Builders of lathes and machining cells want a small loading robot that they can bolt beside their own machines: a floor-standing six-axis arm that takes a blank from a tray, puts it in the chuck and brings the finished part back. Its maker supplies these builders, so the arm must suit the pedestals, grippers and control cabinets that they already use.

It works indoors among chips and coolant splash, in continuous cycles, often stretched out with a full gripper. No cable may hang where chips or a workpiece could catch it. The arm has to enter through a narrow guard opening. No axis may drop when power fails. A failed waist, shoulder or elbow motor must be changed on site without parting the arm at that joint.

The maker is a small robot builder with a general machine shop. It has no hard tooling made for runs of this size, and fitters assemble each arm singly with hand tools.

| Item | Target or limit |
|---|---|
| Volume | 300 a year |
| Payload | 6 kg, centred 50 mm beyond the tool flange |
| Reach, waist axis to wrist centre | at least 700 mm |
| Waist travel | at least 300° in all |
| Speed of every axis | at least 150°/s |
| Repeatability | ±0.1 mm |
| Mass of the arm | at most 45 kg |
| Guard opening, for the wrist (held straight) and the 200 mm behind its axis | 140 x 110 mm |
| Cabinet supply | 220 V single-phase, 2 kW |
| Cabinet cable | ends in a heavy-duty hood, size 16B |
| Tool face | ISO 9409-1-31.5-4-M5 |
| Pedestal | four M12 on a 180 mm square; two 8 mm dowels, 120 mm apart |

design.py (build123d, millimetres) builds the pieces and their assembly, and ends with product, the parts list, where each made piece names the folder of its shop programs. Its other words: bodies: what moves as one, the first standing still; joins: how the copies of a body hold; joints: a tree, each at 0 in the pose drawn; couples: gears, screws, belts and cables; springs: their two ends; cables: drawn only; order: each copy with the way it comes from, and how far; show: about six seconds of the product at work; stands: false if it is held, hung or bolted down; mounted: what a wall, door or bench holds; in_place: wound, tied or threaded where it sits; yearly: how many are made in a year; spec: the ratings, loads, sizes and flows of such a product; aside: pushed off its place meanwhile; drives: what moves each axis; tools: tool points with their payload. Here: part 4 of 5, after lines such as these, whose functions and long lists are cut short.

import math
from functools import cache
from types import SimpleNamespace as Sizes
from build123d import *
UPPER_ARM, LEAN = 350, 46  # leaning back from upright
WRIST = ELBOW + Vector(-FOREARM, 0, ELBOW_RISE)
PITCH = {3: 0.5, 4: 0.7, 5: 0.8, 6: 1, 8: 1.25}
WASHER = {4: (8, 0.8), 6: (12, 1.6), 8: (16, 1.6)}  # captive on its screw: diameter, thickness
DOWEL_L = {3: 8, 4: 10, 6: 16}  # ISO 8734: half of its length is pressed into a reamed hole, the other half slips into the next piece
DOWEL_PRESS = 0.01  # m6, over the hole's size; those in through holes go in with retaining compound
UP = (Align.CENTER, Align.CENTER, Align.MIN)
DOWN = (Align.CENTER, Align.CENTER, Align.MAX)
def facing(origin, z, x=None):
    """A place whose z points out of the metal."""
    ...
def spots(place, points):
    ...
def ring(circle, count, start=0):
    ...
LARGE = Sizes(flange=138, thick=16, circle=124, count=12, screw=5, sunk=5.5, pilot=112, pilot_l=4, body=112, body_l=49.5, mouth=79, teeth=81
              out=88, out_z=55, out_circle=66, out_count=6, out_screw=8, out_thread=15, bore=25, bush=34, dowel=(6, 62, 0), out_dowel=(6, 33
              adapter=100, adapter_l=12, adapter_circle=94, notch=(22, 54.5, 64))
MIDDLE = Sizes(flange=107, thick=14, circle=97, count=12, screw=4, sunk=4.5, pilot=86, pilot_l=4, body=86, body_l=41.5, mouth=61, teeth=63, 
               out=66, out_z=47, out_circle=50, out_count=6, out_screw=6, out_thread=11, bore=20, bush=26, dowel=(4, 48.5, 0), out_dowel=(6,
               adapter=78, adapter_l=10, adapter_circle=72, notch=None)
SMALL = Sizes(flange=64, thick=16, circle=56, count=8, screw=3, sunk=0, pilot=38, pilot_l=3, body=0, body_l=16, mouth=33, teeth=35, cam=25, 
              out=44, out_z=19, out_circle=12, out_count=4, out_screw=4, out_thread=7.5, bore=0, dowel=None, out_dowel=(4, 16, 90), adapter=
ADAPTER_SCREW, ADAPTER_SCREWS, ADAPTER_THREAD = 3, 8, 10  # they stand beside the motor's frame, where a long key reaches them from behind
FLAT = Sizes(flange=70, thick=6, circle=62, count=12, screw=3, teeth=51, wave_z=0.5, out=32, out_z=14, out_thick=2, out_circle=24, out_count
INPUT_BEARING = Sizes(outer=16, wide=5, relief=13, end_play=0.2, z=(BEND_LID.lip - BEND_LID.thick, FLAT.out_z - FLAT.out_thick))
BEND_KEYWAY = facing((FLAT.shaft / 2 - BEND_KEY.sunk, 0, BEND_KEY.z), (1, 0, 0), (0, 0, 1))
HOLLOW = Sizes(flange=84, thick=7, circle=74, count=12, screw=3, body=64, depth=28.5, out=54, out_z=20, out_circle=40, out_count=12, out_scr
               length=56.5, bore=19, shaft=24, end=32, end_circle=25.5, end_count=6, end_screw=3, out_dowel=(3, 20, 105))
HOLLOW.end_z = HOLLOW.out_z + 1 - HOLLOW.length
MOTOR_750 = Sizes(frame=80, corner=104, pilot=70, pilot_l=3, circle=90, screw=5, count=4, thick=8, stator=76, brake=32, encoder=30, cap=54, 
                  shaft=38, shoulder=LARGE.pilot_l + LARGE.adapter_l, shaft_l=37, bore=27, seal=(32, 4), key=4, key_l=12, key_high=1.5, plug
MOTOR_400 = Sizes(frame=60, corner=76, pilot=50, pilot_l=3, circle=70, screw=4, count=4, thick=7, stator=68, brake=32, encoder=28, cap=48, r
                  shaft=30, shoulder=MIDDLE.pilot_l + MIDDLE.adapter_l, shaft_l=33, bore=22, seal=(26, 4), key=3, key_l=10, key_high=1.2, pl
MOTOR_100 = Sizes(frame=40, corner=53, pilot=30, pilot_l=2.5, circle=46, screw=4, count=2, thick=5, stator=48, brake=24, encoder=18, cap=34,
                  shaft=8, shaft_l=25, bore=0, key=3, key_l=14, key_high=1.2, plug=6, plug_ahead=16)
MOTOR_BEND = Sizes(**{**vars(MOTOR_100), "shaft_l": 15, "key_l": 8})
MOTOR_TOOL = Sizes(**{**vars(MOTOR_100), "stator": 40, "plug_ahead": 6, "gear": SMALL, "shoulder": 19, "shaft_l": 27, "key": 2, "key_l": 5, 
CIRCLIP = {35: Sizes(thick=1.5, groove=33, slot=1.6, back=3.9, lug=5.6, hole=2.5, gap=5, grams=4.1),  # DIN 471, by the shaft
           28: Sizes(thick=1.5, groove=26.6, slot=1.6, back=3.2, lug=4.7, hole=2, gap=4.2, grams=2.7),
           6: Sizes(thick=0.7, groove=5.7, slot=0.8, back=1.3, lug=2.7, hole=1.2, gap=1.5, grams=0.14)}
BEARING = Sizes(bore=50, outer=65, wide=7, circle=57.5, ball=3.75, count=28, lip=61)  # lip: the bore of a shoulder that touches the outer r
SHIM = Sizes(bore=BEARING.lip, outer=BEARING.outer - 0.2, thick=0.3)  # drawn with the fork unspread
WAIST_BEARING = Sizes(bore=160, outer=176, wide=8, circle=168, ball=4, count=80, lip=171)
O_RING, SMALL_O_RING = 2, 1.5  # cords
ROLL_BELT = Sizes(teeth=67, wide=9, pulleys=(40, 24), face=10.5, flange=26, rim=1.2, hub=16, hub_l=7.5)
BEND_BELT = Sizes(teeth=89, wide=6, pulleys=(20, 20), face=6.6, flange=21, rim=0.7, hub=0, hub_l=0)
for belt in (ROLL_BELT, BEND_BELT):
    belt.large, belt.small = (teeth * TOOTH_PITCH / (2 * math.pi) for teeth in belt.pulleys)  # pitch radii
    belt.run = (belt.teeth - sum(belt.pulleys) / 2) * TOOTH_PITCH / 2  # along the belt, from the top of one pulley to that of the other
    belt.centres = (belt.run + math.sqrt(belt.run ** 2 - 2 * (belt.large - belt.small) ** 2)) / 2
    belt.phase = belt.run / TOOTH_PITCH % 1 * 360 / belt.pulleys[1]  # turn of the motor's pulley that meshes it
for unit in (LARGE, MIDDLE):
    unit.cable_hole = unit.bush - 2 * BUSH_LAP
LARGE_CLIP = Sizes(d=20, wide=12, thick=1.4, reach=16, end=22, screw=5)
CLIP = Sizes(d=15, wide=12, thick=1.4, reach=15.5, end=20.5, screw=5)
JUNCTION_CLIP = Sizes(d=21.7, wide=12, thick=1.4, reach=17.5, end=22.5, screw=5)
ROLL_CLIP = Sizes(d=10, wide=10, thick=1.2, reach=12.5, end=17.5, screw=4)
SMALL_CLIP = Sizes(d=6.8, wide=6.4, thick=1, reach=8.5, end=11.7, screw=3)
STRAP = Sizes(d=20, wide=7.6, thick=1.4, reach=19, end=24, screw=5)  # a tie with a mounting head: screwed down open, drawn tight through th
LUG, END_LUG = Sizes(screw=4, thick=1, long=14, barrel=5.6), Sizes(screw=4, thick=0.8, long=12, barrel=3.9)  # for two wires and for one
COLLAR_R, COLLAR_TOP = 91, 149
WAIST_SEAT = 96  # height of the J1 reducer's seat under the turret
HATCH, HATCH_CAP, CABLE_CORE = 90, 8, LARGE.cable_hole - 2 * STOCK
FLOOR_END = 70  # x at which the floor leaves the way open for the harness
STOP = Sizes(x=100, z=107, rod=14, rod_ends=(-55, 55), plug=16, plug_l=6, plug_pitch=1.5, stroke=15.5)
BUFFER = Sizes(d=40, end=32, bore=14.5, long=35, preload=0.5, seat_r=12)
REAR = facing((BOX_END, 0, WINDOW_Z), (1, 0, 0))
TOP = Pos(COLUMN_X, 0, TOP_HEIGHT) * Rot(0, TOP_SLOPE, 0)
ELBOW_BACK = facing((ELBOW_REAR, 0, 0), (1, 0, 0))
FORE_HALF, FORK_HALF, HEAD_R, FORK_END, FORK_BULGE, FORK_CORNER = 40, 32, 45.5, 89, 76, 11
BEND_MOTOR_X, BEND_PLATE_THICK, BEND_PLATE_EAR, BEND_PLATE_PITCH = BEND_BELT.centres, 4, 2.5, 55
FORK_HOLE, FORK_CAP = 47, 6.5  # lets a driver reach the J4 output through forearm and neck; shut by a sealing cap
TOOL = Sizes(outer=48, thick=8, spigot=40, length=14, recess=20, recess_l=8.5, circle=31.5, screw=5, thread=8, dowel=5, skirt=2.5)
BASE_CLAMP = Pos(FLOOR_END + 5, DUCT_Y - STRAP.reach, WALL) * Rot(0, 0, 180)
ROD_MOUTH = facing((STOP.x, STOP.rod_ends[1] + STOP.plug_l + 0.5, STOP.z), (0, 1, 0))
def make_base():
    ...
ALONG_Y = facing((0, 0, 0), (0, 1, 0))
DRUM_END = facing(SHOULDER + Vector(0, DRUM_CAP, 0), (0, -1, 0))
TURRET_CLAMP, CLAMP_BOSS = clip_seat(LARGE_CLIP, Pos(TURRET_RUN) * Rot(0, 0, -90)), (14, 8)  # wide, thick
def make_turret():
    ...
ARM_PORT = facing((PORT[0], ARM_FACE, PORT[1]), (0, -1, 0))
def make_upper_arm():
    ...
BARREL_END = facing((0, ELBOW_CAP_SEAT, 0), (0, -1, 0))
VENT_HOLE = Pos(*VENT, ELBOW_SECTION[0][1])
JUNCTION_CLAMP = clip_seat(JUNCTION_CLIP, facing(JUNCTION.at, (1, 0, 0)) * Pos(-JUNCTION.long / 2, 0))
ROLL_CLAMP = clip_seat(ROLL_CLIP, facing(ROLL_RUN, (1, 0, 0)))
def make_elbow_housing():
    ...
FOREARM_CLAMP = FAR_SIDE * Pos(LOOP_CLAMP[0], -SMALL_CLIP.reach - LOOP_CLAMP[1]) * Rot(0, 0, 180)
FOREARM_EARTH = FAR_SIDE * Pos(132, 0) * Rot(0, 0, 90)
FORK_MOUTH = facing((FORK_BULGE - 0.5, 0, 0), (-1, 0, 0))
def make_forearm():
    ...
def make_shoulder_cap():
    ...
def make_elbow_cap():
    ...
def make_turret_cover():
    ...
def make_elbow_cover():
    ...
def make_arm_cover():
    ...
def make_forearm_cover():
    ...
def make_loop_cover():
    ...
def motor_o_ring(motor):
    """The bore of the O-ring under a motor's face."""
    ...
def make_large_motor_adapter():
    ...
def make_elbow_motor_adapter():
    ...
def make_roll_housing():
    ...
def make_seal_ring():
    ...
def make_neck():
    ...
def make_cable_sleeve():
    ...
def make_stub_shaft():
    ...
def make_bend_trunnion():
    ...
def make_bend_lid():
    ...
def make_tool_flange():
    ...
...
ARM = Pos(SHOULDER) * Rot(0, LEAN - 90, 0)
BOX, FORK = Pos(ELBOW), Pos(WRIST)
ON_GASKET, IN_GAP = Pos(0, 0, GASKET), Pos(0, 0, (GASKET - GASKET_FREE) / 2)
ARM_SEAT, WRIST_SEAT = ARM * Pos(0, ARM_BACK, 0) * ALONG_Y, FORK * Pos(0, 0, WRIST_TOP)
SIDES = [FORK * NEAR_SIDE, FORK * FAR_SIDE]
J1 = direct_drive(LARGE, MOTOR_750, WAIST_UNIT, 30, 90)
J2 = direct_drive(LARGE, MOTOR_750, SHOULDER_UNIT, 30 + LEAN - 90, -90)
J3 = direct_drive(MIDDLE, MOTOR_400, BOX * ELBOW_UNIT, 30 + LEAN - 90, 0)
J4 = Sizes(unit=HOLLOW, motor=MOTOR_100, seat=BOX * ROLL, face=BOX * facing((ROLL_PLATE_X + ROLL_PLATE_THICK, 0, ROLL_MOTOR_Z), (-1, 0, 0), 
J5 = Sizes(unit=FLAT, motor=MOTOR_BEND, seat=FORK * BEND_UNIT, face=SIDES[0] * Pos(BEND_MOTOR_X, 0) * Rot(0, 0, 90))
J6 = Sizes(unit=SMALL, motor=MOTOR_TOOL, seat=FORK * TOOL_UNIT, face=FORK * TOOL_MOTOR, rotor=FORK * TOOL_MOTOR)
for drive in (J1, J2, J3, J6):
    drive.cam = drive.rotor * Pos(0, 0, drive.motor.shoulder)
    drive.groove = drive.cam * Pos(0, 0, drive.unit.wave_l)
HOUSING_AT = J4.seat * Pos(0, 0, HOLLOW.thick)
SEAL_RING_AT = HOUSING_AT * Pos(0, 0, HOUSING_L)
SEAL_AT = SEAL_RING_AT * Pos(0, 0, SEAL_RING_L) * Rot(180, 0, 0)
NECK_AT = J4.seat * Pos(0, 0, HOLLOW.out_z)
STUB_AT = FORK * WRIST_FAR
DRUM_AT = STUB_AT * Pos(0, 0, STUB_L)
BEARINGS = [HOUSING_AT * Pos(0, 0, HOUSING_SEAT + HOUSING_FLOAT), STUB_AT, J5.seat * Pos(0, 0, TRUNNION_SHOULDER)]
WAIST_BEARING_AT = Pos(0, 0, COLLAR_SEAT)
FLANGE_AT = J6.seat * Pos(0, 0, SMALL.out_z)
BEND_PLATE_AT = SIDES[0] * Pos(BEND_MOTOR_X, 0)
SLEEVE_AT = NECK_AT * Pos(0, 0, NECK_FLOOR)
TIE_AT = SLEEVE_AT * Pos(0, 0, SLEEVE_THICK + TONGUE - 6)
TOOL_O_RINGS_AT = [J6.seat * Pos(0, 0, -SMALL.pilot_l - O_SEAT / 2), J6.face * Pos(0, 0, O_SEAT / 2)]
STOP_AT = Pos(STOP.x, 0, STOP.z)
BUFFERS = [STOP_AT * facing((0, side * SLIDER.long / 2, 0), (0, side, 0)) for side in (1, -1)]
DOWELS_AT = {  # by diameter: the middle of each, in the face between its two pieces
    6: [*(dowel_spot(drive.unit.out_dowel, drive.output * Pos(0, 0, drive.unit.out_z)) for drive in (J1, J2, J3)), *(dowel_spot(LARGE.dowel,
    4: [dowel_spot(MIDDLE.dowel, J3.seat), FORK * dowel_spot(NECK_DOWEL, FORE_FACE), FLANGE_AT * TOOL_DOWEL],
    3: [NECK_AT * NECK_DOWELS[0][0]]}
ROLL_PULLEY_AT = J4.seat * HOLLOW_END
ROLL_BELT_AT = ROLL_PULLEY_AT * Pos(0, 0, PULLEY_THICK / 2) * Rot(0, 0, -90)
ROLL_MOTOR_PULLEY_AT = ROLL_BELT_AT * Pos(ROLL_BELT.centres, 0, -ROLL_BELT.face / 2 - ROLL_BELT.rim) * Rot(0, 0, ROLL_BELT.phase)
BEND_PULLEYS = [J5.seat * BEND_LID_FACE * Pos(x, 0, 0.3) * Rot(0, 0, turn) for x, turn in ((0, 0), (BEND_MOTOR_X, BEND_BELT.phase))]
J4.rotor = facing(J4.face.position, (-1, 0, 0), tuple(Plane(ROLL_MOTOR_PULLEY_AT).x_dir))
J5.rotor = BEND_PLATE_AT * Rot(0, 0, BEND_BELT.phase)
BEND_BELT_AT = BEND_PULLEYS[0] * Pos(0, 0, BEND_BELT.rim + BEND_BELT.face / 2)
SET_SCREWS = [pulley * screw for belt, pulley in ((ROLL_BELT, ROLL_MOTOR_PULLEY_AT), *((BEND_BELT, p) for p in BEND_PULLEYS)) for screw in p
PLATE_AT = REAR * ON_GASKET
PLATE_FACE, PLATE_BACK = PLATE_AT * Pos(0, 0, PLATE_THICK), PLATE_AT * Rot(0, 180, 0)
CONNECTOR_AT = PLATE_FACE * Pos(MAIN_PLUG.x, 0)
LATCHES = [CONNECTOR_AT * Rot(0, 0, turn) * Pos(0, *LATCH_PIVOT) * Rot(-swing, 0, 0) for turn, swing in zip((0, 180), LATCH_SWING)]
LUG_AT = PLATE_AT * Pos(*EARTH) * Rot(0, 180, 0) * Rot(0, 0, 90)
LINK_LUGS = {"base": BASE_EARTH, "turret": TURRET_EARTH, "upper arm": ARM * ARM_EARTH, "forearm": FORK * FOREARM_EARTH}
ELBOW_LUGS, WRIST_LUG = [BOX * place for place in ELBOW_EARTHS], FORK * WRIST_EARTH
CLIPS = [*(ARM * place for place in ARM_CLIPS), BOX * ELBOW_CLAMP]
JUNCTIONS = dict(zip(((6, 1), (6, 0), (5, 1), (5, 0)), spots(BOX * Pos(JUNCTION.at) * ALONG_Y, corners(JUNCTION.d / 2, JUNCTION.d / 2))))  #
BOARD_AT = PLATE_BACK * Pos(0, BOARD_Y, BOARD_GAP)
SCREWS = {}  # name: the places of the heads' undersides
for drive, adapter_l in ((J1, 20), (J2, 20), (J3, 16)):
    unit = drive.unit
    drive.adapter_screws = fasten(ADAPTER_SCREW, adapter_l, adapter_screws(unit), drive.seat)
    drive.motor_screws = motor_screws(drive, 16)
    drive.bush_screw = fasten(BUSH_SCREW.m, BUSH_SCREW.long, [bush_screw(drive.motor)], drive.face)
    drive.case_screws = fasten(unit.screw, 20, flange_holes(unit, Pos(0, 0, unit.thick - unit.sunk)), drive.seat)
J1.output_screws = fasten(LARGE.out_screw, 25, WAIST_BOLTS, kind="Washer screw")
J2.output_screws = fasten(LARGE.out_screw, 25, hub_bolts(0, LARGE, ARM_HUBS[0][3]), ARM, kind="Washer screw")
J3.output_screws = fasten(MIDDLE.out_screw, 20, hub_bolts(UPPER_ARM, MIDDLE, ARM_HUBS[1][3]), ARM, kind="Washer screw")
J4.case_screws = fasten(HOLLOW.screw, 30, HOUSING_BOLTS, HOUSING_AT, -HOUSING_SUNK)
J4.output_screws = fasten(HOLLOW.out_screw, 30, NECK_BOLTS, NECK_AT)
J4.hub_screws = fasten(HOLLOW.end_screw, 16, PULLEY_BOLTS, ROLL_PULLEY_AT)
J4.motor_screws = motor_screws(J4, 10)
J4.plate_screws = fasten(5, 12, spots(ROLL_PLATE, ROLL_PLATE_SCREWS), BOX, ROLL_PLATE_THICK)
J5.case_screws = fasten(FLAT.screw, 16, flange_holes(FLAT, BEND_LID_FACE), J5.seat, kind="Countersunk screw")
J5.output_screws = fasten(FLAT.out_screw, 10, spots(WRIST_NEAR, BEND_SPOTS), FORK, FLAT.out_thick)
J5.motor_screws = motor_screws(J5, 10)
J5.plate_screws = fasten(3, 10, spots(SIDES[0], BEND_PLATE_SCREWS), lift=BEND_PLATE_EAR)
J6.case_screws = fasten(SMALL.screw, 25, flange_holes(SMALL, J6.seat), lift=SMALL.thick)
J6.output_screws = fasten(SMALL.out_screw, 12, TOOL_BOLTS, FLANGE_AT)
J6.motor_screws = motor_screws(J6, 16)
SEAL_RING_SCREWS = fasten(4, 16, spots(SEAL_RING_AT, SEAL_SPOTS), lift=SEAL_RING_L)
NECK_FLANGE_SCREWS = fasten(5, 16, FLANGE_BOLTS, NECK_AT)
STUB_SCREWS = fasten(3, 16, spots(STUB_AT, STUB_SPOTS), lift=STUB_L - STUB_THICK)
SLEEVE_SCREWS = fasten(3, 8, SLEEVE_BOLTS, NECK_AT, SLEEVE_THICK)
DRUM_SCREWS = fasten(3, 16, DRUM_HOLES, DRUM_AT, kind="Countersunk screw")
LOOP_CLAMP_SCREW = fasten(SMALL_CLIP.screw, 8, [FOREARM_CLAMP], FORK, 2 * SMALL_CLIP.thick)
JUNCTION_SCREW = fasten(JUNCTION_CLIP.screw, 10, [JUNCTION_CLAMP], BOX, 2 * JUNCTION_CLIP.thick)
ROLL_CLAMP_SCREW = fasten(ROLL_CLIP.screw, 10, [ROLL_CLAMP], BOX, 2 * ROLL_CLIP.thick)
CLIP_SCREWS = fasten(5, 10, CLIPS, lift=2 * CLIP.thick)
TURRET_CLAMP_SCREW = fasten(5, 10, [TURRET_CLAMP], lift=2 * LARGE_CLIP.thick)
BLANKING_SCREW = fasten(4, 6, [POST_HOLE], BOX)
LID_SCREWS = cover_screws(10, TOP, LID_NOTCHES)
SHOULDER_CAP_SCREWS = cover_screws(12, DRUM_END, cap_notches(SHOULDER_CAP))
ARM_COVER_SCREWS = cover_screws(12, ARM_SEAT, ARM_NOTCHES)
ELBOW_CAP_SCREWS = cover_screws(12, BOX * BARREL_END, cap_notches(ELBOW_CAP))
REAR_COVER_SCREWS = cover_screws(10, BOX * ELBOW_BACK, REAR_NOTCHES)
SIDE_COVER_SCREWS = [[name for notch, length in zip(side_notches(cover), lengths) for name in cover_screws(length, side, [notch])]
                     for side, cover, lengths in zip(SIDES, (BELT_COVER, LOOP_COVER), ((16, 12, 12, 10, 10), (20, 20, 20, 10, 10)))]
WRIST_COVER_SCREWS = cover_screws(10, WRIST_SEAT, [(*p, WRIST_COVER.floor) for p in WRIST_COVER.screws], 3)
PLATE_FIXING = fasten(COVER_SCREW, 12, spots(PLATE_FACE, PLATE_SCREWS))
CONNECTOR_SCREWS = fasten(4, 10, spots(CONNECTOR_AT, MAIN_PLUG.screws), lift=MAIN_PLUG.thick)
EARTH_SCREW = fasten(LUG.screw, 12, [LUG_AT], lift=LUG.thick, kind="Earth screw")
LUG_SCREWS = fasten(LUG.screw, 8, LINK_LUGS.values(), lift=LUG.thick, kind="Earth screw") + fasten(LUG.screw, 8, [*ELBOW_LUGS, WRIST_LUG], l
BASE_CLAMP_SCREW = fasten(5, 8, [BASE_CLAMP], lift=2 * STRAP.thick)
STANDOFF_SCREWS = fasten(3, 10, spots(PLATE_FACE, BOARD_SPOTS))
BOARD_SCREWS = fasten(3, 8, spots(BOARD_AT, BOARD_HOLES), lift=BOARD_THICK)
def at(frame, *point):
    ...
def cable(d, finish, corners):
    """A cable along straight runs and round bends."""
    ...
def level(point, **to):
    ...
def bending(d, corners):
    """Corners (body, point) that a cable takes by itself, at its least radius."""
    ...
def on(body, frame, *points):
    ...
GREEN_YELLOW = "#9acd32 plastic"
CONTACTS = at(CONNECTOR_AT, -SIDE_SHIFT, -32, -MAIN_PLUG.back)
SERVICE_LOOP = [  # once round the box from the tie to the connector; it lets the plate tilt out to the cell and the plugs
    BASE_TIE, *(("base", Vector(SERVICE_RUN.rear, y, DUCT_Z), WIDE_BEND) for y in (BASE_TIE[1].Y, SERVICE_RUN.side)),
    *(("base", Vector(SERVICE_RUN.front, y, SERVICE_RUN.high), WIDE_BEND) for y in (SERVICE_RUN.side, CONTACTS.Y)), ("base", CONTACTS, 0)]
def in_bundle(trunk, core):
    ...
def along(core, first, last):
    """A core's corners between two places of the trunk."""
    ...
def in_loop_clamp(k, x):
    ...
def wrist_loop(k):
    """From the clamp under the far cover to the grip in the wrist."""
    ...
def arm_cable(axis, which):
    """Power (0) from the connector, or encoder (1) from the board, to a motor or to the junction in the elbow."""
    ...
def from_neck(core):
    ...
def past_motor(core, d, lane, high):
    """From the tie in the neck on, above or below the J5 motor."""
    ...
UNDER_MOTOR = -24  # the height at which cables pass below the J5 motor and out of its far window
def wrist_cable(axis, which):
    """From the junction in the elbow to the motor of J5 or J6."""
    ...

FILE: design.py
def earth_wires():
    """The bonding wire, from the connector and the stud in its plate to a lug in each link. It parts in the elbow, where the arm's wire and the wrist's each have a lug."""
    def leaving(body, lug, size=LUG):
        return on(body, lug, *((size.long + ahead, 0, size.barrel / 2) for ahead in (0, 11)))

    def bundled(first, last):
        run = along("earth", first, last)
        return [*bending(EARTH_D, run[:1]), *run[1:-1], *bending(EARTH_D, run[-1:])]

    def wire(*stretches):
        return cable(EARTH_D, GREEN_YELLOW, [corner if len(corner) > 2 else bending(EARTH_D, [corner])[0] for stretch in stretches for corner in stretch])

    plate, wrist = leaving("base", LUG_AT), leaving("wrist", WRIST_LUG, END_LUG)
    base, turret, arm, forearm = (leaving(body, lug) for body, lug in LINK_LUGS.items())
    elbow, roll = (leaving("elbow", lug, END_LUG) for lug in ELBOW_LUGS)
    contact, high, service = at(CONNECTOR_AT, 0, 37, -MAIN_PLUG.back), base[1][1].Z, in_bundle(SERVICE_LOOP, "earth")
    behind = level(plate[1][1], x=contact.X - 15)
    drum, box = (along("earth", name, name)[0][1] for name in ("drum", "box"))
    *coil, (_, last, _) = from_neck("earth")
    lane, window, over = 8, BEND_MOTOR_X + 8, FORE_HALF + LUG.barrel / 2
    out = on("forearm", FORK, (window, lane, UNDER_MOTOR), (window, over, UNDER_MOTOR))
    turn = on("forearm", FORK, (FOREARM_EARTH.position.X, over, in_loop_clamp(2, 0)[2]))
    return [wire(plate, [("base", behind), ("base", level(contact, x=behind.X)), ("base", contact)]),
            wire(plate, on("base", Location(), (behind.X, -48, behind.Z), (behind.X, -48, high)), base[::-1]),
            wire(base, on("base", Location(), (FLOOR_END + 24, -34, high)), [("base", level(service[2][1], x=FLOOR_END + 28))], service[2:0:-1],
                 along("earth", "base tie", "column"), [("turret", drum), ("turret", level(drum, y=turret[0][1].Y))], turret[:1]),
            wire(turret, bundled("into shoulder", "past the lug"), arm[::-1]),
            wire(arm, bundled("between clips", "elbow clamp"), [("elbow", level(box, z=WRIST.Z))], on("elbow", BOX, (50, -16, 120)), elbow[::-1]),
            wire(roll, on("elbow", BOX, (50, 22, 125)), [("elbow", last + Vector(42, 0, 0))], coil[::-1], past_motor("earth", EARTH_D, lane, UNDER_MOTOR), out, forearm[::-1]),
            wire(forearm[:1], turn, wrist_loop(2), [("wrist", at(FORK, *WRIST_LANES[2][:2], wrist[0][1].Z - WRIST.Z))], wrist[:1])]


# Electrics. The cabinet, with its isolator, 16 A breaker, contactors, two-channel stop relay and six servo drives, plugs into the heavy-duty connector.
#   Motor rails, three-phase 220 V from the drives: J1, J2 4.8 A (14 A for a second at peak) on 16 A contacts and 4 x 1 mm2; J3 2.6 A (8 A) on 10 A contacts and 4 x 0.5 mm2;
#     J4, J5 1.1 A (3.3 A) and J6 0.7 A (2.1 A) on 10 A contacts and 4 x 0.25 mm2, J6 beyond the elbow on 4 x 0.14 mm2. Each drive trips on its motor's overload.
#   Brake rail, 24 V 2.5 A from the cabinet's brake relays: a pair in each of the six power cables. The stop button opens the contactors and these relays, so the drives are cut and the brakes close.
#   Encoder rail, 5 V 0.6 A from one supply in the cabinet, and a data pair to each drive's input: connector, signal lead, encoder board with a fuse for each encoder, then one cable to each of the six.
#   Back-up rail, 3.6 V 1 mA from the cell on the board, or from the round socket while the cell is changed: a core in each encoder cable, behind a resistor of its own.
#   Screens: those of the power cables end on the connector's earthed frame and on the motors' frames. Those of the encoder cables go through pin 6 of their sockets
#     to the signal lead's screen, and through the board's spacers to the plate. In the elbow each cable of J5 and J6 has a plug of its own, keyed unlike the others, with a contact for its screen.
#   Earth: the connector's earth contact, the stud in the plate, then a 2.5 mm2 bonding wire to a lug in each link, by way of the elbow's casting between its two lugs; the fourth core of each power cable ends on its motor's frame. There is no fan and no other sensor.
def harness():
    header, backup, socket = at(BOARD_AT, *HEADER, 0), at(BOARD_AT, *BACKUP, 0), at(PLATE_FACE, *SERVICE, -15)
    return [*(arm_cable(axis, which) for axis in range(1, 7) for which in (0, 1)), *(wrist_cable(axis, which) for axis in (5, 6) for which in (0, 1)),
            cable(8, "grey plastic", [("base", level(header, x=CONTACTS.X), 0), ("base", header, 0)]),
            cable(3, "black rubber", bending(3, [("base", point) for point in (socket, socket - Vector(11, 0, 0), backup + Vector(11, 0, 0), backup)])), *earth_wires()]


# ================================================================ assembly
if __name__ == "__main__":
    large_case, large_output, large_wave, large_circlip = make_reducer_case(LARGE), make_reducer_output(LARGE), make_wave_generator(MOTOR_750), make_circlip(LARGE.cam_bore)
    large_adapter, large_tube, large_o_ring = make_large_motor_adapter(), make_large_cable_tube(), make_o_ring(LARGE.mouth, SMALL_O_RING)
    large_stator, large_brake, large_encoder, large_rotor = (make(MOTOR_750) for make in (make_motor_stator, make_motor_brake, make_motor_encoder, make_motor_rotor))
    small_stator, small_brake, small_encoder = (make(MOTOR_100) for make in (make_motor_stator, make_motor_brake, make_motor_encoder))
    outer_ring, inner_ring, balls = make_bearing_outer(BEARING), make_bearing_inner(BEARING), make_bearing_balls(BEARING)

    bend_pulley, buffer, junction_socket, junction_plug = make_pulley(BEND_BELT), make_stop_buffer(), make_junction_half(DOWN), make_junction_half(UP)
    large_bush, elbow_bush, large_lip_seal = make_large_tube_bush(), make_elbow_tube_bush(), make_lip_seal(LARGE.bore - TUBE_GROUND, *MOTOR_750.seal)
    dowel = {d: Pos(0, 0, -length / 2) * make_pin(d + DOWEL_PRESS, length) for d, length in DOWEL_L.items()}
    clip, lug, latch, standoff = make_p_clip(CLIP), make_lug(LUG), make_connector_latch(), make_hexagon(5.5, BOARD_GAP, 3)
    set_screw, end_lug = make_set_screw(3, 3), make_lug(END_LUG)
    large_motor_o_ring = make_o_ring(motor_o_ring(MOTOR_750))
    assembly = Compound(children=[
        Location() * make_base(),  # Base-1
        facing((0, 0, 0.3), (0, 0, -1)) * make_sealing_cap(HATCH, HATCH_CAP),  # Hatch cap-1
        WAIST_BEARING_AT * make_bearing_outer(WAIST_BEARING),  # Waist bearing outer ring-1
        WAIST_BEARING_AT * make_bearing_balls(WAIST_BEARING),  # Waist bearing balls-1
        WAIST_BEARING_AT * make_bearing_inner(WAIST_BEARING),  # Waist bearing inner ring-1
        Pos(0, 0, COLLAR_TOP) * make_waist_seal(),  # Waist seal-1
        STOP_AT * make_stop_slider(),  # Stop slider-1
        *[place * buffer for place in BUFFERS],  # Stop buffer
        STOP_AT * Pos(0, STOP.rod_ends[0], 0) * ALONG_Y * make_pin(STOP.rod, STOP.rod_ends[1] - STOP.rod_ends[0]),  # Stop rod-1
        ROD_MOUTH * Pos(0, 0, -0.5) * make_set_screw(STOP.plug, STOP.plug_l),  # Rod plug-1
        BASE_CLAMP * make_p_clip(STRAP),  # Base cable tie-1
        TURRET_CLAMP * make_p_clip(LARGE_CLIP),  # Large cable clamp-1
        REAR * IN_GAP * make_plate_gasket(),  # Plate gasket-1
        PLATE_AT * make_connector_plate(),  # Connector plate-1
        CONNECTOR_AT * make_main_connector(),  # Main connector-1
        *[place * latch for place in LATCHES],  # Connector latch
        PLATE_FACE * Pos(*SERVICE) * make_service_socket(),  # Back-up socket-1
        PLATE_AT * Pos(*SERVICE, -3) * make_hexagon(19, 3, 16),  # Socket nut-1
        LUG_AT * lug,  # Earth lug-1
        *[place * lug for place in LINK_LUGS.values()],  # Bonding lug
        PLATE_FACE * Pos(*EARTH) * make_hexagon(7, 3.2, 4),  # Earth nut-1
        *[place * standoff for place in spots(PLATE_BACK, BOARD_SPOTS)],  # Standoff
        BOARD_AT * make_encoder_board(),  # Encoder board-1

        Location() * make_turret(),  # Turret-1
        TOP * IN_GAP * make_turret_gasket(),  # Turret gasket-1
        TOP * ON_GASKET * make_turret_cover(),  # Turret cover-1
        DRUM_END * IN_GAP * make_shoulder_gasket(),  # Shoulder gasket-1
        DRUM_END * ON_GASKET * make_shoulder_cap(),  # Shoulder cap-1
        J1.seat * large_case,  # J1 reducer case-1
        J1.output * large_output,  # J1 flexspline-1
        J1.cam * large_wave,  # J1 wave generator-1
        J2.seat * large_case,  # J2 reducer case-1
        J2.output * large_output,  # J2 flexspline-1
        J2.cam * large_wave,  # J2 wave generator-1
        *[drive.groove * large_circlip for drive in (J1, J2)],  # Large circlip
        *[drive.o_ring * large_o_ring for drive in (J1, J2)],  # Large O-ring
        *[drive.motor_o_ring * large_motor_o_ring for drive in (J1, J2)],  # Large motor O-ring
        *[drive.seat * large_adapter for drive in (J1, J2)],  # Large motor adapter
        *[drive.face * large_stator for drive in (J1, J2)],  # Large motor stator
        *[drive.face * large_brake for drive in (J1, J2)],  # Large motor brake
        *[drive.face * large_encoder for drive in (J1, J2)],  # Large motor encoder
        *[drive.rotor * large_rotor for drive in (J1, J2)],  # Large motor rotor
        *[drive.tube * large_tube for drive in (J1, J2)],  # Large cable tube
        *[mouth * large_bush for drive in (J1, J2) for mouth in drive.mouths],  # Large tube bush
        *[drive.lip_seal * large_lip_seal for drive in (J1, J2)],  # Large tube seal

        ARM * make_upper_arm(),  # Upper arm-1
        ARM * ARM_PORT * make_port_plug(),  # Port plug-1
        *[place * clip for place in CLIPS],  # Harness clip
        ARM_SEAT * IN_GAP * make_arm_gasket(),  # Arm gasket-1
        ARM_SEAT * ON_GASKET * make_arm_cover(),  # Arm cover-1

        BOX * make_elbow_housing(),  # Elbow housing-1
        BOX * VENT_HOLE * make_set_screw(4, 6),  # Blanking set screw-1
        *[place * end_lug for place in ELBOW_LUGS],  # Elbow lug
        BOX * BARREL_END * IN_GAP * make_elbow_gasket(),  # Elbow gasket-1
        BOX * BARREL_END * ON_GASKET * make_elbow_cap(),  # Elbow cap-1
        BOX * ELBOW_BACK * IN_GAP * make_rear_gasket(),  # Rear gasket-1
        BOX * ELBOW_BACK * ON_GASKET * make_elbow_cover(),  # Elbow cover-1
        J3.seat * make_reducer_case(MIDDLE),  # J3 reducer case-1
        J3.output * make_reducer_output(MIDDLE),  # J3 flexspline-1
        J3.cam * make_wave_generator(MOTOR_400),  # J3 wave generator-1
        J3.groove * make_circlip(MIDDLE.cam_bore),  # Elbow circlip-1
        J3.o_ring * make_o_ring(MIDDLE.mouth, SMALL_O_RING),  # Elbow O-ring-1
        J3.motor_o_ring * make_o_ring(motor_o_ring(MOTOR_400)),  # Elbow motor O-ring-1
        J3.seat * make_elbow_motor_adapter(),  # Elbow motor adapter-1
        J3.face * make_motor_stator(MOTOR_400),  # J3 motor stator-1
        J3.face * make_motor_brake(MOTOR_400),  # J3 motor brake-1
        J3.face * make_motor_encoder(MOTOR_400),  # J3 motor encoder-1
        J3.rotor * make_motor_rotor(MOTOR_400),  # J3 motor rotor-1
        J3.tube * make_elbow_cable_tube(),  # Elbow cable tube-1
        *[mouth * elbow_bush for mouth in J3.mouths],  # Elbow tube bush
        J3.lip_seal * make_lip_seal(MIDDLE.bore - TUBE_GROUND, *MOTOR_400.seal),  # Elbow tube seal-1
        *[place * junction_socket for place in JUNCTIONS.values()],  # Junction socket
        *[place * junction_plug for place in JUNCTIONS.values()],  # Junction plug
        BOX * JUNCTION_CLAMP * make_p_clip(JUNCTION_CLIP),  # Junction clamp-1
        BOX * ROLL_CLAMP * make_p_clip(ROLL_CLIP),  # Roll clamp-1

        J4.seat * make_hollow_case(),  # J4 reducer case-1
        J4.seat * make_hollow_output(),  # J4 flexspline-1
        J4.seat * make_hollow_input(),  # J4 wave generator-1
        HOUSING_AT * make_roll_housing(),  # Roll housing-1
        *[place * outer_ring for place in BEARINGS],  # Bearing outer ring
        *[place * inner_ring for place in BEARINGS],  # Bearing inner ring
        *[place * balls for place in BEARINGS],  # Bearing balls
        SEAL_RING_AT * make_seal_ring(),  # Seal ring-1
        SEAL_AT * make_shaft_seal(),  # Shaft seal-1
        ROLL_PULLEY_AT * make_roll_reducer_pulley(),  # Roll reducer pulley-1
        ROLL_BELT_AT * make_belt(ROLL_BELT),  # Roll belt-1
        ROLL_MOTOR_PULLEY_AT * make_pulley(ROLL_BELT),  # Roll motor pulley-1
        J4.face * Rot(0, 0, 90) * make_roll_motor_plate(),  # Roll motor plate-1
        J4.face * small_stator,  # J4 motor stator-1
        J4.face * small_brake,  # J4 motor brake-1
        J4.face * small_encoder,  # J4 motor encoder-1
        J4.rotor * make_motor_rotor(MOTOR_100),  # J4 motor rotor-1

        NECK_AT * make_neck(),  # Neck-1
        SLEEVE_AT * make_cable_sleeve(),  # Cable sleeve-1
        TIE_AT * make_cable_tie(),  # Cable tie-1
        FORK * make_forearm(),  # Forearm-1
        FORK * FORK_MOUTH * make_sealing_cap(FORK_HOLE, FORK_CAP),  # Fork cap-1
        FORK * FOREARM_CLAMP * make_p_clip(SMALL_CLIP),  # Loop clamp-1
        SIDES[0] * IN_GAP * make_forearm_gasket(),  # Forearm gasket-1
        SIDES[0] * ON_GASKET * make_forearm_cover(),  # Forearm cover-1
        SIDES[1] * IN_GAP * make_loop_gasket(),  # Loop gasket-1
        SIDES[1] * ON_GASKET * make_loop_cover(),  # Loop cover-1
        BEARINGS[1] * Pos(0, 0, BEARING.wide) * make_ring(SHIM.outer, SHIM.bore, SHIM.thick),  # Bearing shim-1
        J5.seat * make_bend_trunnion(),  # Bend trunnion-1
        J5.seat * make_bend_lid(),  # Bend lid-1
        J5.seat * make_flat_spline(),  # J5 reducer case-1
        J5.seat * make_flat_cup(),  # J5 flexspline-1
        J5.seat * make_flat_input(),  # J5 wave generator-1
        J5.seat * BEND_KEYWAY * make_bend_key(),  # Bend key-1
        *[J5.seat * Pos(0, 0, z) * make_ring(INPUT_BEARING.outer, FLAT.shaft, INPUT_BEARING.wide) for z in INPUT_BEARING.z],  # J5 input bearing
        *[place * bend_pulley for place in BEND_PULLEYS],  # Bend pulley
        *[place * set_screw for place in SET_SCREWS],  # Pulley set screw
        BEND_BELT_AT * make_belt(BEND_BELT),  # Bend belt-1
        BEND_PLATE_AT * make_bend_motor_plate(),  # Bend motor plate-1
        J5.face * small_stator,  # J5 motor stator-1
        J5.face * small_brake,  # J5 motor brake-1
        J5.face * small_encoder,  # J5 motor encoder-1
        J5.rotor * make_motor_rotor(MOTOR_BEND),  # J5 motor rotor-1

        FORK * make_wrist_body(),  # Wrist body-1
        WRIST_LUG * end_lug,  # Wrist lug-1
        FORK * Pos(0, 0, GRIP.z) * make_cable_grip(),  # Cable grip-1
        STUB_AT * make_stub_shaft(),  # Stub shaft-1
        DRUM_AT * make_loop_drum(),  # Loop drum-1
        WRIST_SEAT * IN_GAP * make_wrist_gasket(),  # Wrist gasket-1
        WRIST_SEAT * ON_GASKET * make_wrist_cover(),  # Wrist cover-1
        J6.face * make_motor_stator(MOTOR_TOOL),  # J6 motor stator-1
        J6.face * make_motor_brake(MOTOR_TOOL),  # J6 motor brake-1
        J6.face * make_motor_encoder(MOTOR_TOOL),  # J6 motor encoder-1
        J6.face * make_motor_rotor(MOTOR_TOOL),  # J6 motor rotor-1
        J6.groove * make_circlip(SMALL.cam_bore),  # Tool circlip-1
        J6.seat * make_reducer_case(SMALL),  # J6 reducer case-1
        J6.seat * make_reducer_output(SMALL),  # J6 flexspline-1
        J6.cam * make_wave_generator(MOTOR_TOOL),  # J6 wave generator-1
        TOOL_O_RINGS_AT[0] * make_o_ring(TOOL_O_RINGS[0], SMALL_O_RING),  # Tool O-ring-1
        TOOL_O_RINGS_AT[1] * make_o_ring(TOOL_O_RINGS[1], SMALL_O_RING),  # Tool motor O-ring-1
        FLANGE_AT * make_tool_flange(),  # Tool flange-1

        *[place * dowel[3] for place in DOWELS_AT[3]],  # Dowel 3x8
        *[place * dowel[4] for place in DOWELS_AT[4]],  # Dowel 4x10
        *[place * dowel[6] for place in DOWELS_AT[6]],  # Dowel 6x16
        *[place * make_screw(3, 8) for place in SCREWS["Screw M3x8"]],  # Screw M3x8
        *[place * make_screw(3, 10) for place in SCREWS["Screw M3x10"]],  # Screw M3x10
        *[place * make_screw(3, 12) for place in SCREWS["Screw M3x12"]],  # Screw M3x12
        *[place * make_screw(3, 16) for place in SCREWS["Screw M3x16"]],  # Screw M3x16
        *[place * make_screw(3, 20) for place in SCREWS["Screw M3x20"]],  # Screw M3x20
        *[place * make_screw(3, 25) for place in SCREWS["Screw M3x25"]],  # Screw M3x25
        *[place * make_screw(3, 30) for place in SCREWS["Screw M3x30"]],  # Screw M3x30
        *[place * make_screw(4, 6) for place in SCREWS["Screw M4x6"]],  # Screw M4x6
        *[place * make_screw(4, 10) for place in SCREWS["Screw M4x10"]],  # Screw M4x10
        *[place * make_screw(4, 12) for place in SCREWS["Screw M4x12"]],  # Screw M4x12
        *[place * make_screw(4, 16) for place in SCREWS["Screw M4x16"]],  # Screw M4x16
        *[place * make_screw(4, 20) for place in SCREWS["Screw M4x20"]],  # Screw M4x20
        *[place * make_screw(5, 8) for place in SCREWS["Screw M5x8"]],  # Screw M5x8
        *[place * make_screw(5, 10) for place in SCREWS["Screw M5x10"]],  # Screw M5x10
        *[place * make_screw(5, 12) for place in SCREWS["Screw M5x12"]],  # Screw M5x12
        *[place * make_screw(5, 16) for place in SCREWS["Screw M5x16"]],  # Screw M5x16
        *[place * make_screw(5, 20) for place in SCREWS["Screw M5x20"]],  # Screw M5x20
        *[place * make_countersunk_screw(3, 16) for place in SCREWS["Countersunk screw M3x16"]],  # Countersunk screw M3x16
        *[place * make_washer_screw(4, 8) for place in SCREWS["Earth screw M4x8"]],  # Earth screw M4x8
        *[place * make_washer_screw(4, 12) for place in SCREWS["Earth screw M4x12"]],  # Earth screw M4x12
        *[place * make_washer_screw(6, 20) for place in SCREWS["Washer screw M6x20"]],  # Washer screw M6x20
        *[place * make_washer_screw(8, 25) for place in SCREWS["Washer screw M8x25"]],  # Washer screw M8x25
    ])

# ================================================================ product
GREEN, STEEL = "#6cc24a paint", "steel"


def made(material, finish, *names):
    return {name: {"folder": name.lower().replace(" ", "_"), "material": material, "finish": finish} for name in names}


def threads(places, m, depth, male=False, pitch=None):
    return [{"male": male, "d": m, "pitch": pitch or PITCH[m], "from": list(place.position), "to": list(at(place, 0, 0, -depth))} for place in places]


def bought(name, material, finish, grams, tapped=(), **more):
    return {"bought": name, "material": material, "finish": finish, "grams": grams, **({"threads": list(tapped)} if tapped else {}), **more}


def washer_screw(m, length, washer, finish, grams):
    thick = WASHER[m][1]
    return bought(f"socket head cap screw M{m} x {length} with captive {washer}", "alloy steel", finish, grams, threads([Location()], m, length - thick, male=True))


def reducer(axis, name, unit, grams, finish=STEEL):
    case = threads(adapter_holes(unit), ADAPTER_SCREW, ADAPTER_THREAD) if unit in (LARGE, MIDDLE) else []
    output = threads(out_holes(unit), unit.out_screw, unit.out_thread) if unit is not FLAT else []
    wave = threads(spots(HOLLOW_END, ring(unit.end_circle, unit.end_count)), unit.end_screw, unit.out_thread) if unit is HOLLOW else []
    return {f"{axis} reducer case": bought(name, "alloy steel", finish, grams[0], case),
            f"{axis} flexspline": bought(name, "alloy steel", STEEL if finish == GREEN else finish, grams[1], output),
            f"{axis} wave generator": bought(name, "alloy steel", STEEL, grams[2], wave)}


def servo(prefix, name, grams, hollow=None):
    cap = threads([bush_screw(hollow)], BUSH_SCREW.m, (hollow.cap - hollow.gear.bush) / 2) if hollow else []
    parts = zip(("stator", "rotor", "encoder", "brake"), ("aluminium, iron and copper", "steel and magnets", "plastic", "steel"), ("black paint", STEEL, "red plastic", "dark grey paint"), grams)
    return {f"{prefix} motor {part}": bought(name, material, finish, weight, cap if part == "encoder" else ()) for part, material, finish, weight in parts}


def copies(name, *numbers):
    return [f"{name}-{k}" for k in numbers or (1,)]


def ones(*names):
    return [f"{name}-1" for name in names]


for drive, axis, size, motor, k in ((J1, "J1", "Large", "Large", 1), (J2, "J2", "Large", "Large", 2), (J3, "J3", "Elbow", "J3", 1), (J4, "J4", "", "J4", 1), (J5, "J5", "", "J5", 1), (J6, "J6", "Tool", "J6", 1)):
    drive.case, drive.flexspline, drive.wave = drive.reducer = ones(f"{axis} reducer case", f"{axis} flexspline", f"{axis} wave generator")
    drive.stator, drive.shaft = f"{motor} motor stator-{k}", f"{motor} motor rotor-{k}"
    drive.frame = [drive.stator, f"{motor} motor encoder-{k}", f"{motor} motor brake-{k}"]
    drive.circlip, drive.seal, drive.motor_seal, drive.adapter, drive.liner, drive.liner_seal = (f"{size} {part}-{k}" for part in ("circlip", "O-ring", "motor O-ring", "motor adapter", "cable tube", "tube seal"))
    drive.bushes = copies(f"{size} tube bush", 2 * k - 1, 2 * k)
INPUT_BEARINGS = copies("J5 input bearing", 1, 2)

DOWELED = {  # each dowel, and the piece that it is pressed into
    "Base-1": copies("Dowel 6x16", 1), "Upper arm-1": copies("Dowel 6x16", 2, 3), "Turret-1": copies("Dowel 6x16", 4, 5), "Elbow housing-1": copies("Dowel 4x10", 1),
    "Forearm-1": copies("Dowel 4x10", 2), "Tool flange-1": copies("Dowel 4x10", 3), "Neck-1": copies("Dowel 3x8", 1)}
LUGS = [*((body, f"Bonding lug-{k + 1}", place) for k, (body, place) in enumerate(LINK_LUGS.items())),
        *(("elbow", f"Elbow lug-{k + 1}", place) for k, place in enumerate(ELBOW_LUGS)), ("wrist", "Wrist lug-1", WRIST_LUG)]
BONDS = {link: [name for (body, lug, place), screw in zip(LUGS, LUG_SCREWS) if body == link for name in (lug, screw)] for link, *_ in LUGS}
SOCKETS, PLUGS = (copies(f"Junction {half}", 1, 2, 3, 4) for half in ("socket", "plug"))


def fixed_side(drive):
    return [drive.case, drive.seal, drive.motor_seal, drive.adapter, drive.bushes[1], *drive.bush_screw, *drive.frame, *drive.case_screws, *drive.adapter_screws, *drive.motor_screws]


def output_side(drive):
    return [drive.flexspline, drive.liner, drive.bushes[0], *drive.output_screws]


def fast_side(drive):
    return [drive.wave, drive.circlip, drive.shaft, *([drive.liner_seal] if drive.unit.bore else [])]


def hinge(name, on, moves, point, axis, limits=None):
    return {"name": name, "type": "hinge", "on": on, "moves": moves, "at": list(point), "axis": list(axis), **({"range": limits} if limits else {})}


def geared(rotor, joint, ratio, drive):
    return {"follows": rotor, "drive": joint, "ratio": ratio, "between": [drive.wave, drive.flexspline], "unit": True}


def put(names, way, travel=40):
    """A step of assembly; a place stands for its z."""
    way = Plane(way).z_dir if isinstance(way, Location) else Vector(way)
    return {"put": [names] if isinstance(names, str) else names, "from": list(way), "travel": travel}


def back(place):
    return -Plane(place).z_dir


def cartridge(axis, drive):
    """A direct drive, built on the bench: the cam is fixed on the motor's shaft in plain view, then turned slowly into the reducer."""
    behind = back(drive.seat)
    return [{"group": f"{axis} motor", "steps": [
                {"put": [drive.adapter]}, put(drive.motor_seal, behind), put([*drive.frame, drive.shaft, drive.liner_seal], behind, 50), put(drive.motor_screws, behind, 150),
                put(drive.seal, drive.seat), put(drive.wave, drive.seat), put(drive.circlip, drive.seat)]},
            {"group": f"{axis} drive", "steps": [
                {"put": [drive.case, drive.flexspline]}, put(f"@{axis} motor", behind), put(drive.adapter_screws, behind, 170),
                put(drive.bushes[0], drive.seat), put(drive.liner, behind, 220), put(drive.bushes[1], behind), put(drive.bush_screw, drive.face * bush_screw(drive.motor))]}]


def bonding():
    return [put(name, place, 100 if body == "base" else 40) for (body, lug, place), screw in zip(LUGS, LUG_SCREWS) for name in (lug, screw)]


def closing(gasket, cover, screws, seat):
    return [put(gasket, seat), put(cover, seat), put(screws, seat)]


X, Y, Z = Vector(1, 0, 0), Vector(0, 1, 0), Vector(0, 0, 1)
BEARING_PARTS = [[f"Bearing {part}-{k}" for part in ("outer ring", "balls", "inner ring")] for k in (1, 2, 3)]
WAIST_PARTS = [f"Waist bearing {part}-1" for part in ("outer ring", "balls", "inner ring")]
WAIST_NAME = "thin section bearing 160 x 176 x 8, radial, 6 kN, static 14 kN, greased and sealed"
BEARING_NAME = "thin section bearing 50 x 65 x 7, radial, 6.1 kN, greased and sealed"
CONNECTOR_NAME = "heavy-duty bulkhead connector size 16B, two latches, modular: 8 contacts of 16 A and 24 of 10 A at 250 V, 25 for signals"
JUNCTION_NAME = "slim in-line plug and socket, 9 across, keyed and latched, 7 poles, 250 V, 4 A"
LARGE_MOTOR = "AC servo motor 750 W, 220 V, 2.39 N m, 80 frame, hollow shaft 38 x 27 with keyed end 35, circlip groove and oil seals, 24 V brake, absolute encoder"
ELBOW_MOTOR = "AC servo motor 400 W, 220 V, 1.27 N m, 60 frame, hollow shaft 30 x 22 with keyed end 28, circlip groove and oil seals, 24 V brake, absolute encoder"
LARGE_UNIT = "bore 25, cam bored 35, with crossed roller bearing of 80 pitch for 313 N m of tilt"
BEND_REDUCER = "strain wave reducer, flat cup component set 20, 70 x 14, cam on a keyed shaft, 100 to 1, 28 N m, peak 57"
SOCKET_NAME = "M12 panel socket, A-coded, 4 poles, 4 A"
LUG_NAME = "uninsulated cable lug for an M4 stud, 6 mm2"
TOOL_POINT = at(FLANGE_AT, 0, 0, TOOL.length + 50)

product = {
    "name": "Six-axis loading arm, 6 kg",
    "yearly": 300,
    "pieces": {
        # The castings of the links come from the foundry solution-treated and aged to T6; their routes leave that step out
        **made("aluminium A356", GREEN, "Base", "Turret", "Upper arm", "Elbow housing", "Forearm", "Turret cover", "Shoulder cap", "Arm cover", "Elbow cap", "Elbow cover", "Forearm cover", "Loop cover"),
        **made("aluminium 6061-T6", GREEN, "Wrist body", "Wrist cover", "Roll housing", "Seal ring"),
        **made("aluminium 6061-T6", "aluminium", "Large motor adapter", "Elbow motor adapter", "Roll motor plate", "Bend motor plate", "Bend lid"),
        **made("steel C45", GREEN, "Neck"),
        **made("steel C45", "blackened steel", "Bend trunnion", "Stub shaft", "Tool flange", "Stop slider"),
        **made("stainless steel 304", "chrome", "Large cable tube", "Elbow cable tube"),
        **made("acetal (POM)", "white plastic", "Cable sleeve", "Large tube bush", "Elbow tube bush", "Loop drum"),
        **made("mild steel S235", "blackened steel", "Connector plate"),
        **made("rubber NBR", "black rubber", "Plate gasket", "Turret gasket", "Shoulder gasket", "Arm gasket", "Elbow gasket", "Rear gasket", "Forearm gasket", "Loop gasket", "Wrist gasket", "Cable grip"),
        **made("FR4", "green plastic", "Encoder board"),
        # J1 is tilted by 140 N m at rest, and by 415 N m when J2 starts at its peak while J1 swings. Its reducer's bearing shares that with the waist bearing,
        # 90 above it: about 170 N m stay with the reducer, and the waist bearing would see 4.6 kN if it took all. J2's bearing is tilted by 300 N m at most.
        **reducer("J1", f"strain wave reducer, cup unit 32, 80 to 1, 118 N m, {LARGE_UNIT}", LARGE, (2000, 950, 250)),
        **reducer("J2", f"strain wave reducer, cup unit 32, 100 to 1, 137 N m, {LARGE_UNIT}", LARGE, (2000, 950, 250), GREEN),
        **reducer("J3", "strain wave reducer, cup unit 25 with crossed roller bearing, 100 to 1, 67 N m, bore 20, cam bored 28", MIDDLE, (950, 430, 120), GREEN),
        **reducer("J4", "strain wave reducer, hollow unit 17, 80 to 1, 22 N m, bore 19", HOLLOW, (680, 200, 100)),
        **reducer("J5", BEND_REDUCER, FLAT, (80, 20, 50)),
        "J5 input bearing": {"bought": "BEARING 688"},
        "Bend key": bought("parallel key DIN6885 A 3 x 3 x 6, steel C45", "steel C45", "bright steel", 0.38),
        **reducer("J6", "strain wave reducer, flat unit 14 with crossed roller bearing, 100 to 1, 5.4 N m, peak 19", SMALL, (270, 100, 25), "blackened steel"),
        **servo("Large", LARGE_MOTOR, (1700, 700, 150, 650), MOTOR_750),
        **servo("J3", ELBOW_MOTOR, (880, 330, 90, 400), MOTOR_400),
        **servo("J4", "AC servo motor 100 W, 220 V, 0.32 N m, 6000 r/min at most, 40 frame, keyed shaft 8 x 25, 24 V brake, absolute encoder", (290, 110, 40, 180)),
        **servo("J5", "AC servo motor 100 W, 220 V, 0.32 N m, 6000 r/min at most, 40 frame, keyed shaft 8 x 15, 24 V brake, absolute encoder", (290, 105, 40, 180)),
        **servo("J6", "AC servo motor 50 W, 220 V, 0.16 N m, 6000 r/min at most, 40 frame, shaft 8 x 27 with keyed end 6, circlip groove and oil seal, 24 V brake, absolute encoder", (230, 85, 40, 180)),
        "Large tube seal": bought(LARGE_MOTOR, "rubber", "black rubber", 2),  # lip seal 25 x 32 x 4
        "Elbow tube seal": bought(ELBOW_MOTOR, "rubber", "black rubber", 1.2),  # lip seal 20 x 26 x 4
        "Bearing outer ring": bought(BEARING_NAME, "bearing steel", "ground steel", 23.6),
        "Bearing inner ring": bought(BEARING_NAME, "bearing steel", "ground steel", 20.7),
        "Bearing balls": bought(BEARING_NAME, "steel balls in a brass cage", "brass", 6.9),
        "Bearing shim": bought(f"shim ring {SHIM.bore} x {SHIM.outer} x {SHIM.thick}, steel, for an outer ring, from a set in steps of 0.1", "steel strip, cold rolled", STEEL, 0.9),
        "Waist bearing outer ring": bought(WAIST_NAME, "bearing steel", "ground steel", 84),
        "Waist bearing inner ring": bought(WAIST_NAME, "bearing steel", "ground steel", 80),
        "Waist bearing balls": bought(WAIST_NAME, "steel balls in a brass cage", "brass", 32),
        **{f"{size} circlip": bought(f"shaft circlip DIN 471 {d} x {ring_size.thick}, groove {ring_size.groove} x {ring_size.slot}", "spring steel", "blackened spring steel", ring_size.grams, flexible=True)
           for size, (d, ring_size) in zip(("Large", "Elbow", "Tool"), CIRCLIP.items())},
        "Shaft seal": bought("rotary shaft seal 50 x 72 x 8, type A, nbr", "rubber", "black rubber", 37),
        "Large O-ring": {"bought": f"ORING {LARGE.mouth}x{SMALL_O_RING}"},
        "Elbow O-ring": {"bought": f"ORING {MIDDLE.mouth}x{SMALL_O_RING}"},
        "Large motor O-ring": {"bought": f"ORING {motor_o_ring(MOTOR_750)}x{O_RING}"},
        "Elbow motor O-ring": {"bought": f"ORING {motor_o_ring(MOTOR_400)}x{O_RING}"},
        "Tool O-ring": {"bought": f"ORING {TOOL_O_RINGS[0]}x{SMALL_O_RING}"},
        "Tool motor O-ring": {"bought": f"ORING {TOOL_O_RINGS[1]}x{SMALL_O_RING}"},
        "Waist seal": bought("axial lip seal for a bore, 168 x 176 x 5, nbr on a steel ring", "rubber", "black rubber", 16),
        "Hatch cap": bought("sealing cap 90 x 8, steel in nbr", "rubber", "black rubber", 45),
        "Fork cap": bought("sealing cap 47 x 6.5, steel in nbr", "rubber", "black rubber", 13),
        "Stop buffer": bought("elastomer profile damper 40 x 35, bored 14.5, stroke 16, 130 J in an emergency stop", "TPE", "black plastic", 30),
        "Stop rod": bought("hardened and ground shaft 14 h6 x 110, with a pulling thread", "hardened steel, 60 HRC", "ground steel", 132),
        "Rod plug": bought("threaded plug M16 x 1.5, 6 long, with hexagon socket", "steel", "blackened steel", 8, threads([Location()], STOP.plug, STOP.plug_l, male=True, pitch=STOP.plug_pitch)),
        **{f"Dowel {d}x{length}": bought(f"hardened dowel pin {d} m6 x {length}, steel, ISO 8734", "hardened steel, 60 HRC", "ground steel", round(0.00617 * d * d * length, 2)) for d, length in DOWEL_L.items()},
        "Roll belt": bought("timing belt round-tooth 3 mm, 9 wide, endless, 201 long, 67 teeth", "rubber", "black rubber", 3.9, flexible=True),
        "Bend belt": bought("timing belt round-tooth 3 mm, 6 wide, endless, 267 long, 89 teeth", "rubber", "black rubber", 3.5, flexible=True),
        "Roll reducer pulley": bought("timing pulley HTD 3M, 40 teeth, 15 wide, without flanges, bored 19, recessed and drilled to order", "aluminium 6061", "aluminium", 24),
        "Roll motor pulley": bought("timing pulley HTD 3M, 24 teeth, 9 mm belt, bore 8 with keyway", "aluminium 6061", "aluminium", 14, threads([s * Pos(0, 0, 1) for s in pulley_screws(ROLL_BELT)], 3, 4)),
        "Bend pulley": bought("timing pulley HTD 3M, 20 teeth, 6 mm belt, bore 8 with keyway, without hub", "aluminium 6061", "aluminium", 5, threads([s * Pos(0, 0, 1) for s in pulley_screws(BEND_BELT)], 3, 4)),
        "Pulley set screw": {"bought": "ISO4026 M3x3", "finish": "blackened steel"},
        "Blanking set screw": {"bought": "ISO4026 M4x6", "finish": "blackened steel"},
        "Port plug": bought("rubber blanking plug for a 32 mm hole, wall 6", "rubber", "black rubber", 5),
        "Harness clip": bought("nylon cable clamp for a bundle of 15 mm, one M5 screw", "nylon", "black plastic", 1.6),
        "Large cable clamp": bought("nylon cable clamp for a bundle of 20 mm, one M5 screw", "nylon", "black plastic", 2),
        "Junction clamp": bought("nylon cable clamp for a bundle of 22 mm, one M5 screw", "nylon", "black plastic", 2.2),
        "Roll clamp": bought("nylon cable clamp for a bundle of 10 mm, one M4 screw", "nylon", "black plastic", 0.8),
        "Loop clamp": bought("nylon cable clamp for a bundle of 7 mm, one M3 screw", "nylon", "black plastic", 0.3),
        "Base cable tie": bought("releasable cable tie 7.6 x 200 with a mounting head for one M5 screw, nylon", "nylon", "black plastic", 3),
        "Cable tie": bought("cable tie 3.6 x 140, nylon, 180 N", "nylon", "black plastic", 0.6, flexible=True),
        "Junction socket": bought(JUNCTION_NAME, "nylon", "white plastic", 1.5),
        "Junction plug": bought(JUNCTION_NAME, "nylon", "white plastic", 1.5),
        "Main connector": bought(CONNECTOR_NAME, "die-cast aluminium", "#202020 paint", 260),
        "Connector latch": bought(CONNECTOR_NAME, "polycarbonate and steel", "black plastic", 18),
        "Back-up socket": bought(SOCKET_NAME, "brass, nickel plated", "nickel", 21, threads([Location()], 16, 15, male=True, pitch=1.5)),
        "Socket nut": bought("panel nut M16 x 1.5, 19 across flats, 3 thick", "brass, nickel plated", "nickel", 2.8, threads([Pos(0, 0, 3)], 16, 3, pitch=1.5)),
        "Earth lug": bought(LUG_NAME, "copper, tinned", "tin", 1.4),
        "Bonding lug": bought(LUG_NAME, "copper, tinned", "tin", 1.4),
        **{f"{link} lug": bought("uninsulated cable lug for an M4 stud, 2.5 mm2", "copper, tinned", "tin", 0.8) for link in ("Elbow", "Wrist")},
        "Earth nut": {"bought": "ISO4032 M4"},
        "Standoff": bought(f"brass spacer M3, {BOARD_GAP} long, tapped at both ends", "brass", "brass", 4.8, threads([Pos(0, 0, BOARD_GAP), Rot(180, 0, 0)], 3, 8)),
        "Countersunk screw M3x16": {"bought": "ISO10642 M3x16", "finish": "blackened steel"},
        **{f"Earth screw M4x{length}": washer_screw(4, length, "serrated washer, zinc plated", "zinc steel", grams) for length, grams in ((8, 1.8), (12, 2.2))},
        **{f"Washer screw M{m}x{length}": washer_screw(m, length, "hardened washer", "blackened steel", grams) for m, length, grams in ((6, 20, 7.5), (8, 25, 17))},
        **{name: {"bought": name.replace("Screw", "ISO4762"), "finish": "blackened steel"} for name in SCREWS if name.startswith("Screw")}},
    "bodies": {
        "base": ["Base-1", *output_side(J1), *BONDS["base"]],
        "stop": ["Stop slider-1"],
        "turret": [*ones("Turret", "Turret gasket", "Turret cover", "Shoulder gasket", "Shoulder cap"), *BONDS["turret"], "Large cable clamp-1", WAIST_PARTS[2], *TURRET_CLAMP_SCREW,
                   *DOWELED["Turret-1"], *fixed_side(J1), *fixed_side(J2), *LID_SCREWS, *SHOULDER_CAP_SCREWS],
        "upper arm": [*ones("Upper arm", "Port plug", "Arm gasket", "Arm cover"), *copies("Harness clip", 1, 2), *output_side(J2), *output_side(J3), *DOWELED["Upper arm-1"], *BONDS["upper arm"], *CLIP_SCREWS[:2], *ARM_COVER_SCREWS],
        "elbow": [*ones("Elbow housing", "Elbow gasket", "Elbow cap", "Rear gasket", "Elbow cover", "Roll housing", "Seal ring", "Shaft seal", "Roll motor plate"), "Blanking set screw-1", "Harness clip-3", CLIP_SCREWS[2], *BONDS["elbow"],
                  *SOCKETS, *PLUGS, *ones("Junction clamp", "Roll clamp"), *JUNCTION_SCREW, *ROLL_CLAMP_SCREW, *DOWELED["Elbow housing-1"],
                  *fixed_side(J3), J4.case, *J4.frame, *BEARING_PARTS[0][:2], "Roll belt-1", *J4.case_screws, *J4.motor_screws, *J4.plate_screws, *SEAL_RING_SCREWS, *BLANKING_SCREW, *ELBOW_CAP_SCREWS, *REAR_COVER_SCREWS],
        "forearm": [*ones("Forearm", "Neck", "Cable sleeve", "Bend motor plate", "Bend belt", "Forearm gasket", "Forearm cover", "Loop gasket", "Loop cover"), J4.flexspline, BEARING_PARTS[0][2], J5.case, *J5.frame,
                    *ones("Cable tie", "Fork cap", "Loop clamp", "Bend trunnion", "Bend lid", "Bearing shim"), *LOOP_CLAMP_SCREW, INPUT_BEARINGS[0], BEARING_PARTS[2][2], *DOWELED["Forearm-1"], *DOWELED["Neck-1"],
                    *BEARING_PARTS[1][:2], *BONDS["forearm"], *SLEEVE_SCREWS, *J4.output_screws, *NECK_FLANGE_SCREWS, *J5.case_screws, *J5.motor_screws, *J5.plate_screws, *SIDE_COVER_SCREWS[0], *SIDE_COVER_SCREWS[1]],
        "wrist": [*ones("Wrist body", "Stub shaft", "Wrist gasket", "Wrist cover", "Cable grip", "Loop drum"), J5.flexspline, INPUT_BEARINGS[1], BEARING_PARTS[1][2], *BEARING_PARTS[2][:2], J6.case, *J6.frame, J6.seal, J6.motor_seal,
                  *BONDS["wrist"], *DRUM_SCREWS, *J5.output_screws, *STUB_SCREWS, *J6.case_screws, *J6.motor_screws, *WRIST_COVER_SCREWS],
        "flange": ["Tool flange-1", J6.flexspline, *DOWELED["Tool flange-1"], *J6.output_screws],
        "J1 rotor": fast_side(J1), "J2 rotor": fast_side(J2), "J3 rotor": fast_side(J3), "J6 rotor": fast_side(J6),
        "J4 input": [J4.wave, "Roll reducer pulley-1", *J4.hub_screws],
        "J4 rotor": [J4.shaft, "Roll motor pulley-1", *copies("Pulley set screw", 1, 2)],
        "J5 input": [J5.wave, "Bend key-1", "Bend pulley-1", *copies("Pulley set screw", 3, 4)],
        "J5 rotor": [J5.shaft, "Bend pulley-2", *copies("Pulley set screw", 5, 6)]},
    "joins": [
        *([drive.liner, drive.flexspline, "glue"] for drive in (J1, J2, J3)),
        ["Shaft seal-1", "Seal ring-1", "press"], [BEARING_PARTS[0][2], "Neck-1", "press"], [BEARING_PARTS[1][2], "Stub shaft-1", "press"],
        *([bush, seat, "press"] for drive in (J1, J2, J3) for bush, seat in zip(drive.bushes, (drive.flexspline, drive.frame[1]))),
        *([dowel, piece, "press"] for piece, dowels in DOWELED.items() for dowel in dowels),
        [BEARING_PARTS[2][0], "Wrist body-1", "press"], [WAIST_PARTS[0], "Base-1", "press"], *([socket, "Junction clamp-1", "clamp"] for socket in SOCKETS),
        ["Waist seal-1", "Base-1", "press"], ["Hatch cap-1", "Base-1", "press"], ["Fork cap-1", "Forearm-1", "press"],
        ["Cable tie-1", "Cable sleeve-1", "tie"], ["Cable grip-1", "Wrist body-1", "glue"], ["Port plug-1", "Upper arm-1", "snap"]],
    "joints": [  # the ranges are the controller's limits; only J1 has a hard stop, just beyond them
        hinge("J1", "base", "turret", (0, 0, WAIST_SEAT), Z, [-170, 170]),
        hinge("J2", "turret", "upper arm", J2.seat.position, Y, [-120 - LEAN, 80 - LEAN]),
        hinge("J3", "upper arm", "elbow", J3.seat.position, Y, [LEAN - 60, LEAN + 140]),
        hinge("J4", "elbow", "forearm", J4.seat.position, X, [-170, 170]),
        hinge("J5", "forearm", "wrist", WRIST, Y, [90 - 115, 90 + 115]),
        hinge("J6", "wrist", "flange", J6.seat.position, Z, [-360, 360]),
        {"name": "J1 stop", "type": "slide", "on": "base", "moves": "stop", "at": list(STOP_AT.position), "axis": list(Y), "range": [-STOP.stroke, STOP.stroke]},
        hinge("J1 rotor", "turret", "J1 rotor", J1.face.position, Z),
        hinge("J2 rotor", "turret", "J2 rotor", J2.face.position, Y),
        hinge("J3 rotor", "elbow", "J3 rotor", J3.face.position, Y),
        hinge("J4 input", "elbow", "J4 input", J4.seat.position, X),
        hinge("J4 rotor", "elbow", "J4 rotor", J4.face.position, X),
        hinge("J5 input", "forearm", "J5 input", J5.seat.position, Y),
        hinge("J5 rotor", "forearm", "J5 rotor", J5.face.position, Y),
        hinge("J6 rotor", "wrist", "J6 rotor", J6.face.position, Z)],
    "springs": [{"copy": f"Stop buffer-{k + 1}", "from": ["base", list(at(place, BUFFER.seat_r, 0, BUFFER.long - BUFFER.preload))], "to": ["stop", list(at(place, BUFFER.seat_r, 0, 0))]}
                for k, place in enumerate(BUFFERS)],
    "couples": [
        geared("J1 rotor", "J1", 80, J1), geared("J2 rotor", "J2", -100, J2), geared("J3 rotor", "J3", 100, J3),
        geared("J4 input", "J4", -80, J4), geared("J5 input", "J5", -100, J5), geared("J6 rotor", "J6", -100, J6),
        {"follows": "J4 rotor", "drive": "J4 input", "between": ["Roll motor pulley-1", "Roll reducer pulley-1"], "belt": "Roll belt-1"},
        {"follows": "J5 rotor", "drive": "J5 input", "between": ["Bend pulley-2", "Bend pulley-1"], "belt": "Bend belt-1"}],
    # The ratings lie within the reducers' own, and ask 61% efficiency at most of gearing and belt; J4, whose sealed hollow unit drags most, asks 42%.
    "drives": [{"joint": f"J{k + 1}", "by": [drive.stator, drive.shaft], "rated": rated, "peak": peak, "speed": speed, "brake": True}
               for k, (drive, rated, peak, speed) in enumerate(((J1, 115, 300, 225), (J2, 135, 330, 180), (J3, 65, 155, 180), (J4, 18, 43, 225), (J5, 18, 43, 225), (J6, 5, 18, 360)))],
    "tools": [{"on": "Tool flange-1", "at": list(TOOL_POINT), "payload_kg": 6}],
    "cables": harness(),
    # The harness is drawn in once the forearm is on, before its ties and clamps are shut and the motors of J5 and J6 go in. The belts are endless:
    # each goes on with its motor's pulley, and is tightened by sliding the motor plate
    # The robot is lifted in a round sling about its neck, with the arm as drawn; the boss on the base's box is no lifting point.
    "order": [
        *cartridge("J1", J1), *cartridge("J2", J2), *cartridge("J3", J3),
